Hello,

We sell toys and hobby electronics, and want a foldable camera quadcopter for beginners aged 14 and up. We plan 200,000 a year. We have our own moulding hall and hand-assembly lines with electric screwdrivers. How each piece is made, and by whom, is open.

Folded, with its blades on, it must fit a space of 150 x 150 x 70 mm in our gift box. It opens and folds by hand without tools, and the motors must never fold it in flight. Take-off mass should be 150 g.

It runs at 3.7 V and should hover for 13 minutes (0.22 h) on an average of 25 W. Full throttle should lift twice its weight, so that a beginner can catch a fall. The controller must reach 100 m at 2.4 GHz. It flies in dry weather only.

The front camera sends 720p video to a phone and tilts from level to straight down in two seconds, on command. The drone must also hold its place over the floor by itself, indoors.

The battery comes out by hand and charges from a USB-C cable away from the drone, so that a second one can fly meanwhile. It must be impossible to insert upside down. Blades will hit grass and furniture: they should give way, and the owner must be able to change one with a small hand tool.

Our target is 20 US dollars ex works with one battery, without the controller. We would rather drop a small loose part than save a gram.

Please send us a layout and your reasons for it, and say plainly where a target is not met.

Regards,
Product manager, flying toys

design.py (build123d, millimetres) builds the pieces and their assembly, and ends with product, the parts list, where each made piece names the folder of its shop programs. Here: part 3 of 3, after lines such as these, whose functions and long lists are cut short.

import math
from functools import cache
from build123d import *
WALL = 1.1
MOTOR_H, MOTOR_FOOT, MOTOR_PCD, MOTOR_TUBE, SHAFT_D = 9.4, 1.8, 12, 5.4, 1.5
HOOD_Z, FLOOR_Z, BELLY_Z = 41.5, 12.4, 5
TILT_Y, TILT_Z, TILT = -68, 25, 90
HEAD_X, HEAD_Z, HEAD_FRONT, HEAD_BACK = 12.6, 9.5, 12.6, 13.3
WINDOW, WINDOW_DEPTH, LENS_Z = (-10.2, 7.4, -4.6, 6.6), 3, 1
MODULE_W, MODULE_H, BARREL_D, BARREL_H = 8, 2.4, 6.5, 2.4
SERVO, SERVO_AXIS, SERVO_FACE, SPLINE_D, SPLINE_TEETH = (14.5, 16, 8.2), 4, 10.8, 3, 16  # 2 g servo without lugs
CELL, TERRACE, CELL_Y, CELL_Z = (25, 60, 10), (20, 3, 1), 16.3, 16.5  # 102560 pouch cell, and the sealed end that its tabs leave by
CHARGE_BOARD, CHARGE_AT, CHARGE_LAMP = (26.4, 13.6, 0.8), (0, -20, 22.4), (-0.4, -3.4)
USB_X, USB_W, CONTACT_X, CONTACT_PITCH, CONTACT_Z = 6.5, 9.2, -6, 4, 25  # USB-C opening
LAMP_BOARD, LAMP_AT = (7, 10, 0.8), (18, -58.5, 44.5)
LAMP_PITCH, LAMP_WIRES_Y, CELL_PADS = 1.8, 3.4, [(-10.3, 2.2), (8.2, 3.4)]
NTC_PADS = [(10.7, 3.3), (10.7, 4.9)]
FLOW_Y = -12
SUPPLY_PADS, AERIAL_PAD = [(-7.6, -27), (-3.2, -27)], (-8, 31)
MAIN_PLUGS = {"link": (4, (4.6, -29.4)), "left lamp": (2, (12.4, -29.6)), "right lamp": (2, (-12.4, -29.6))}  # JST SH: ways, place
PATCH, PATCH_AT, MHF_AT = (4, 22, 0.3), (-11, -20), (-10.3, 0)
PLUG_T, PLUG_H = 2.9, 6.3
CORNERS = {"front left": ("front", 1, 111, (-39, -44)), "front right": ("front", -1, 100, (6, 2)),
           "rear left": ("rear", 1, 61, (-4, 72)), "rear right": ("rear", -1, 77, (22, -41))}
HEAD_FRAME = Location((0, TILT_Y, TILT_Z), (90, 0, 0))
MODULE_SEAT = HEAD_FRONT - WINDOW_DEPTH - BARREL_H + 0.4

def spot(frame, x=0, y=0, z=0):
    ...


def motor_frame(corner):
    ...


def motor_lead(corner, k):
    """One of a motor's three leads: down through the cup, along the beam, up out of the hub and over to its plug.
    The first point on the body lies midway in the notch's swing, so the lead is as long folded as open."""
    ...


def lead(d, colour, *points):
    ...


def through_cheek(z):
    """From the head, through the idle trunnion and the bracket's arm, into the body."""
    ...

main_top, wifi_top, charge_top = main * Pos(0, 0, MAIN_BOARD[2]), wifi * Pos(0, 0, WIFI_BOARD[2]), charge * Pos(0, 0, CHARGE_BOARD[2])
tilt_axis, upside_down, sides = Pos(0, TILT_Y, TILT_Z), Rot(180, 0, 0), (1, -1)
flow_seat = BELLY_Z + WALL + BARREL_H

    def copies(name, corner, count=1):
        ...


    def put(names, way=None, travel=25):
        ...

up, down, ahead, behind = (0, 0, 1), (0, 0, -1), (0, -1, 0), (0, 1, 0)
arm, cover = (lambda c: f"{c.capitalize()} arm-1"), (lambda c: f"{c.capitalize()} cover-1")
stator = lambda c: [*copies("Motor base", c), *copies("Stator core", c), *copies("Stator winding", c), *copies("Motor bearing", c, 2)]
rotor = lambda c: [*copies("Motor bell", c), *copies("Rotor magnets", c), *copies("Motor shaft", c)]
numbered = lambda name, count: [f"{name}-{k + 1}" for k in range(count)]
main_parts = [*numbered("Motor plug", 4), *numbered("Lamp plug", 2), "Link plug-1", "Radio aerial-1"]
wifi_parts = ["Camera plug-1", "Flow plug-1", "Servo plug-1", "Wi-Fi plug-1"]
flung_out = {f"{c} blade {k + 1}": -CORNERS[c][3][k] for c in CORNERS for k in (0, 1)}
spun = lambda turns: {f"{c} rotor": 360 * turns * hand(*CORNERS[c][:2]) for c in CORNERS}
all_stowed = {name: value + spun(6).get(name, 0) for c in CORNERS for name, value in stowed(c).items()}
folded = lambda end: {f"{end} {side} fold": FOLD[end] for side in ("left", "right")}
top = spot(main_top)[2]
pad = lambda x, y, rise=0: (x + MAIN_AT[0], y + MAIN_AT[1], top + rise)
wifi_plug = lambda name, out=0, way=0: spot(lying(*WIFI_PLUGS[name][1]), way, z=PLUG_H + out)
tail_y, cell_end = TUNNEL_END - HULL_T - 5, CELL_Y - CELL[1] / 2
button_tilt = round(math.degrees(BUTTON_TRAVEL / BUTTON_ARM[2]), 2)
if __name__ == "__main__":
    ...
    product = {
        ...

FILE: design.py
        "tools": [{"on": "Front camera-1", "at": spot(HEAD_FRAME, 0, LENS_Z, HEAD_FRONT), "payload_kg": 0}],
        # Rails: PACK, 3.7 V, from the cell through its guard (which trips at 35 A at the least), the socket and the two blades to the main switch;
        #   VBAT, behind the power button's latch, for all that follows: 7 A in hover, 15 A at full throttle, 18 A on a full cell, 25 A for 0.1 s in a punch;
        #   3 V 0.15 A, which the latch enables, for processors, sensors and radio; VSW, 3.7 V 1 A behind a fuse, for lamps, servo and Wi-Fi board;
        #   from it 3.3 V 0.6 A by a step-up converter and a regulator, down to 2.5 V in, for the video module and the cameras.
        # Each motor: its own processor and six-transistor bridge on the main board, sensorless, 3.6 A at full throttle (2.9 A rms a lead), by three 28 AWG leads through the arm's hub to a keyed plug.
        # Servo: a timer output of the Wi-Fi board, by a 3-way lead through the idle trunnion. Front camera: USB to the Wi-Fi board, the same way. Flow camera: SPI to the Wi-Fi board.
        # Inertial sensor and barometer: I2C on the main board. No brakes or encoders. The emergency stop is a radio command that shuts the bridges off;
        #   the power button, a flat cell or the processor's watchdog drops the latch, which cuts drives and logic alike.
        # The front camera's and the link's leads have four cores and the flow camera's six, each drawn as one
        "cables": [
            *[motor_lead(c, k) for c in CORNERS for k in range(3)],
            *[lead(1.5, colour, (x, tail_y, CONTACT_Z + 1), (x, tail_y - 2.2, 32), (x, tail_y - 1.6, top + 1.5), (p[0], tail_y + 3, top + 5.6), pad(*p, 2.4), pad(*p))
              for colour, x, p in zip(("red", "black"), (CONTACT_X - CONTACT_PITCH / 2, CONTACT_X + CONTACT_PITCH / 2), SUPPLY_PADS)],
            *[lead(0.45, colour, ("camera", SERVO_FACE - SERVO[0], TILT_Y + 1.5, TILT_Z + 0.5 - 0.45 * k), *through_cheek(0.5 - 0.45 * k), (k / 2 - 8, -44.4, 22.6), (k / 2, -42.4, 16),
                   (k / 2 + 0.4, -39, 10.6), (k / 2 + 4.5, -32, 9.6), (k + 8.9, -16, 10.2), wifi_plug("servo", 3, k), wifi_plug("servo", 0, k)) for k, colour in enumerate(("red", "brown", "orange"), -1)],
            lead(1.0, "black", ("camera", *spot(HEAD_FRAME, -MODULE_W / 2, 0, MODULE_SEAT - 1.2)), ("camera", -6, TILT_Y - 2.6, TILT_Z - 0.7), *through_cheek(-0.7), (-9, -42.5, 21), (-3, -41, 15), (-3, -39, 10.4), (-6, -32, 9.4), (-9, -16, 10.2), wifi_plug("camera", 3), wifi_plug("camera")),
            lead(1.4, "grey", pad(*MAIN_PLUGS["link"][1], PLUG_H), pad(*MAIN_PLUGS["link"][1], PLUG_H + 2), (5, -34, top + 10.5), (5, -40, top + 4), (3, -42, 24), (3, -41.5, 15), (3.6, -39, 10.2), (9, -33, 9.2), (13.2, -16, 10),
                 (13.2, -3, 11.3), (11.5, 8, 11.4), (10.4, 22, 11.4), (8.6, 28.2, 11), (4.4, 30.2, 10.7), wifi_plug("link", 2), wifi_plug("link")),
            lead(0.6, "orange", (0, FLOW_Y + MODULE_W / 2, flow_seat + 1.8), wifi_plug("flow", 2), wifi_plug("flow")),
            *[lead(0.6, colour, (s * LAMP_AT[0] + x, LAMP_AT[1] + LAMP_WIRES_Y, LAMP_AT[2] + LAMP_BOARD[2]), (s * LAMP_AT[0] + x, LAMP_AT[1] + 5.5, LAMP_AT[2] + 3), (s * 14.5 + x, -45, 47.6), (px + x / 2, -33, top + PLUG_H + 3),
                   pad(px + x / 2, py, PLUG_H + 1.6), pad(px + x / 2, py, PLUG_H))
              for s, (_, (px, py)) in zip(sides, (MAIN_PLUGS["left lamp"], MAIN_PLUGS["right lamp"])) for colour, x in (("red", -LAMP_PITCH / 2), ("black", LAMP_PITCH / 2))],
            *[lead(1.5, colour, ("battery", math.copysign(8, x), cell_end + 1.6, CELL_Z + TERRACE[2]), ("battery", math.copysign(8.2, x), cell_end - 0.6, CELL_Z + 2.9), ("battery", x, CHARGE_AT[1] + y, CHARGE_AT[2])) for colour, (x, y) in zip(("red", "black"), CELL_PADS)],
            *[lead(0.4, "yellow", ("battery", 3 + k, cell_end + TERRACE[1], CELL_Z + 4.6), ("battery", 5 + k, cell_end + 0.4 + k / 2, CELL_Z + 4.8), ("battery", x - 1.1, cell_end - 0.8, CELL_Z + 4.9 + k / 2), ("battery", x, CHARGE_AT[1] + y, CHARGE_AT[2]))
              for k, (x, y) in enumerate(NTC_PADS)],
            lead(0.8, "grey", spot(wifi_top, *MHF_AT, 1.6), spot(wifi_top, -12.4, -4, 1.6), spot(wifi_top, -13.2, -9, 1.3), spot(wifi_top, -13.2, -15, 0.6), (PATCH_AT[0] - 1, PATCH_AT[1] + 12, 7.4), (PATCH_AT[0], PATCH_AT[1] + 8, BELLY_Z + WALL + PATCH[2])),
        ],
        # Motors, lamps and link are plugged into the main board from above, before the top shell goes on. The camera's, the servo's and the link's leads are fed down the floor's hole
        # while the body is open, and plugged into the Wi-Fi board before the belly shuts
        "order": [
            *[{"group": c, "steps": [put([arm(c)]), put([*stator(c), *rotor(c)], up), put(copies("Motor screw", c, 3), down), put([cover(c)], down), put(copies("Arm screw", c, 2), up)]} for c in CORNERS],
            {"group": "top", "steps": [put(["Top shell-1"]), put(["Left eye lens-1", "Right eye lens-1", "T lens-1"], down, 45), put(["Tail strip-1"], up), put(["Power button-1"], down, 55)]},
            {"group": "servo", "steps": [put(["Camera rear-1"]), put(["Servo case-1", "Servo output-1"], ahead)]},
            {"group": "head", "steps": [put(["Camera front-1"]), put(["Front camera-1"], behind), put(["Camera bezel-1"], ahead), put(["@servo"], behind), put(numbered("Camera screw", 2), behind),
                                        put(["Drive trunnion-1"], (1, 0, 0)), put(["Idle trunnion-1"], (-1, 0, 0))]},
            {"group": "camera", "steps": [put(["Lower bracket-1"]), put(["@head"], up), put(["Upper bracket-1"], up), put(numbered("Cheek screw", 2), up)]},
            {"group": "contacts", "steps": [put(numbered("Contact blade", 2)), put(["Contact block-1"], ahead)]},
            {"group": "main", "steps": [put(["Main board-1"]), put(["Power switch-1", "Switch plunger-1"], up), put(main_parts, up)]},
            {"group": "wifi", "steps": [put(["Wi-Fi board-1"]), put(wifi_parts, up)]},
            {"group": "belly", "steps": [put(["Belly cover-1"]), put(["Flow camera-1", "Wi-Fi aerial-1"], up), put(["@wifi"], up), put(numbered("Wi-Fi screw", 2), up)]},
            {"group": "charger", "steps": [put(["Charge board-1"]), put(["Battery socket-1"], up)]},
            {"group": "pack", "steps": [put(["Battery tray-1"]), put(["Cell-1"], up), put(["@charger"], up), put(["Battery lid-1"], up)]},
            put(["Lower body-1"]), put(["@camera"], down, 40), put(numbered("Bracket screw", 2), down), put(["Barometer foam-1"], up), put(["@contacts"], up, 45), *[put([f"@{c}"], up, 55) for c in CORNERS],
            put(["@main"], up), put(numbered("Board screw", 4), up), put(numbered("Lamp board", 2), up), put(["Nose trim-1"], up), put(["@top"], up, 60),
            put(numbered("Hinge screw", 4), down), put(numbered("Nose screw", 2), down), put(["Tail screw-1"], up),
            put(["@belly"], down), put(numbered("Belly screw", 4), down),
            put([*numbered("Blade A", 4), *numbered("Blade B", 4)], up), put(numbered("Blade screw", 8), up), put(["@pack"], behind, 85),
        ],
        "show": [
            {"move": {"button": button_tilt}, "seconds": 0.2}, {"light": True, "seconds": 0.1}, {"move": {"button": 0, **spun(1), **flung_out}, "seconds": 0.6},
            {"move": {**spun(3.5), "camera tilt": TILT}, "seconds": 1.2, "steady": True}, {"move": {**spun(6), "camera tilt": 0}, "seconds": 1.2, "steady": True},
            {"move": all_stowed, "seconds": 0.8}, {"move": folded("rear"), "seconds": 1}, {"move": folded("front"), "seconds": 1},
        ],
        "spec": {"grams": 150, "volts": 3.7, "watts": 25, "run_hours": 0.22,
                 "loads": [{"on": arm(c), "newtons": 0.95, "way": up, "at": spot(motor_frame(c), z=-MOTOR_H)} for c in CORNERS]},
    }
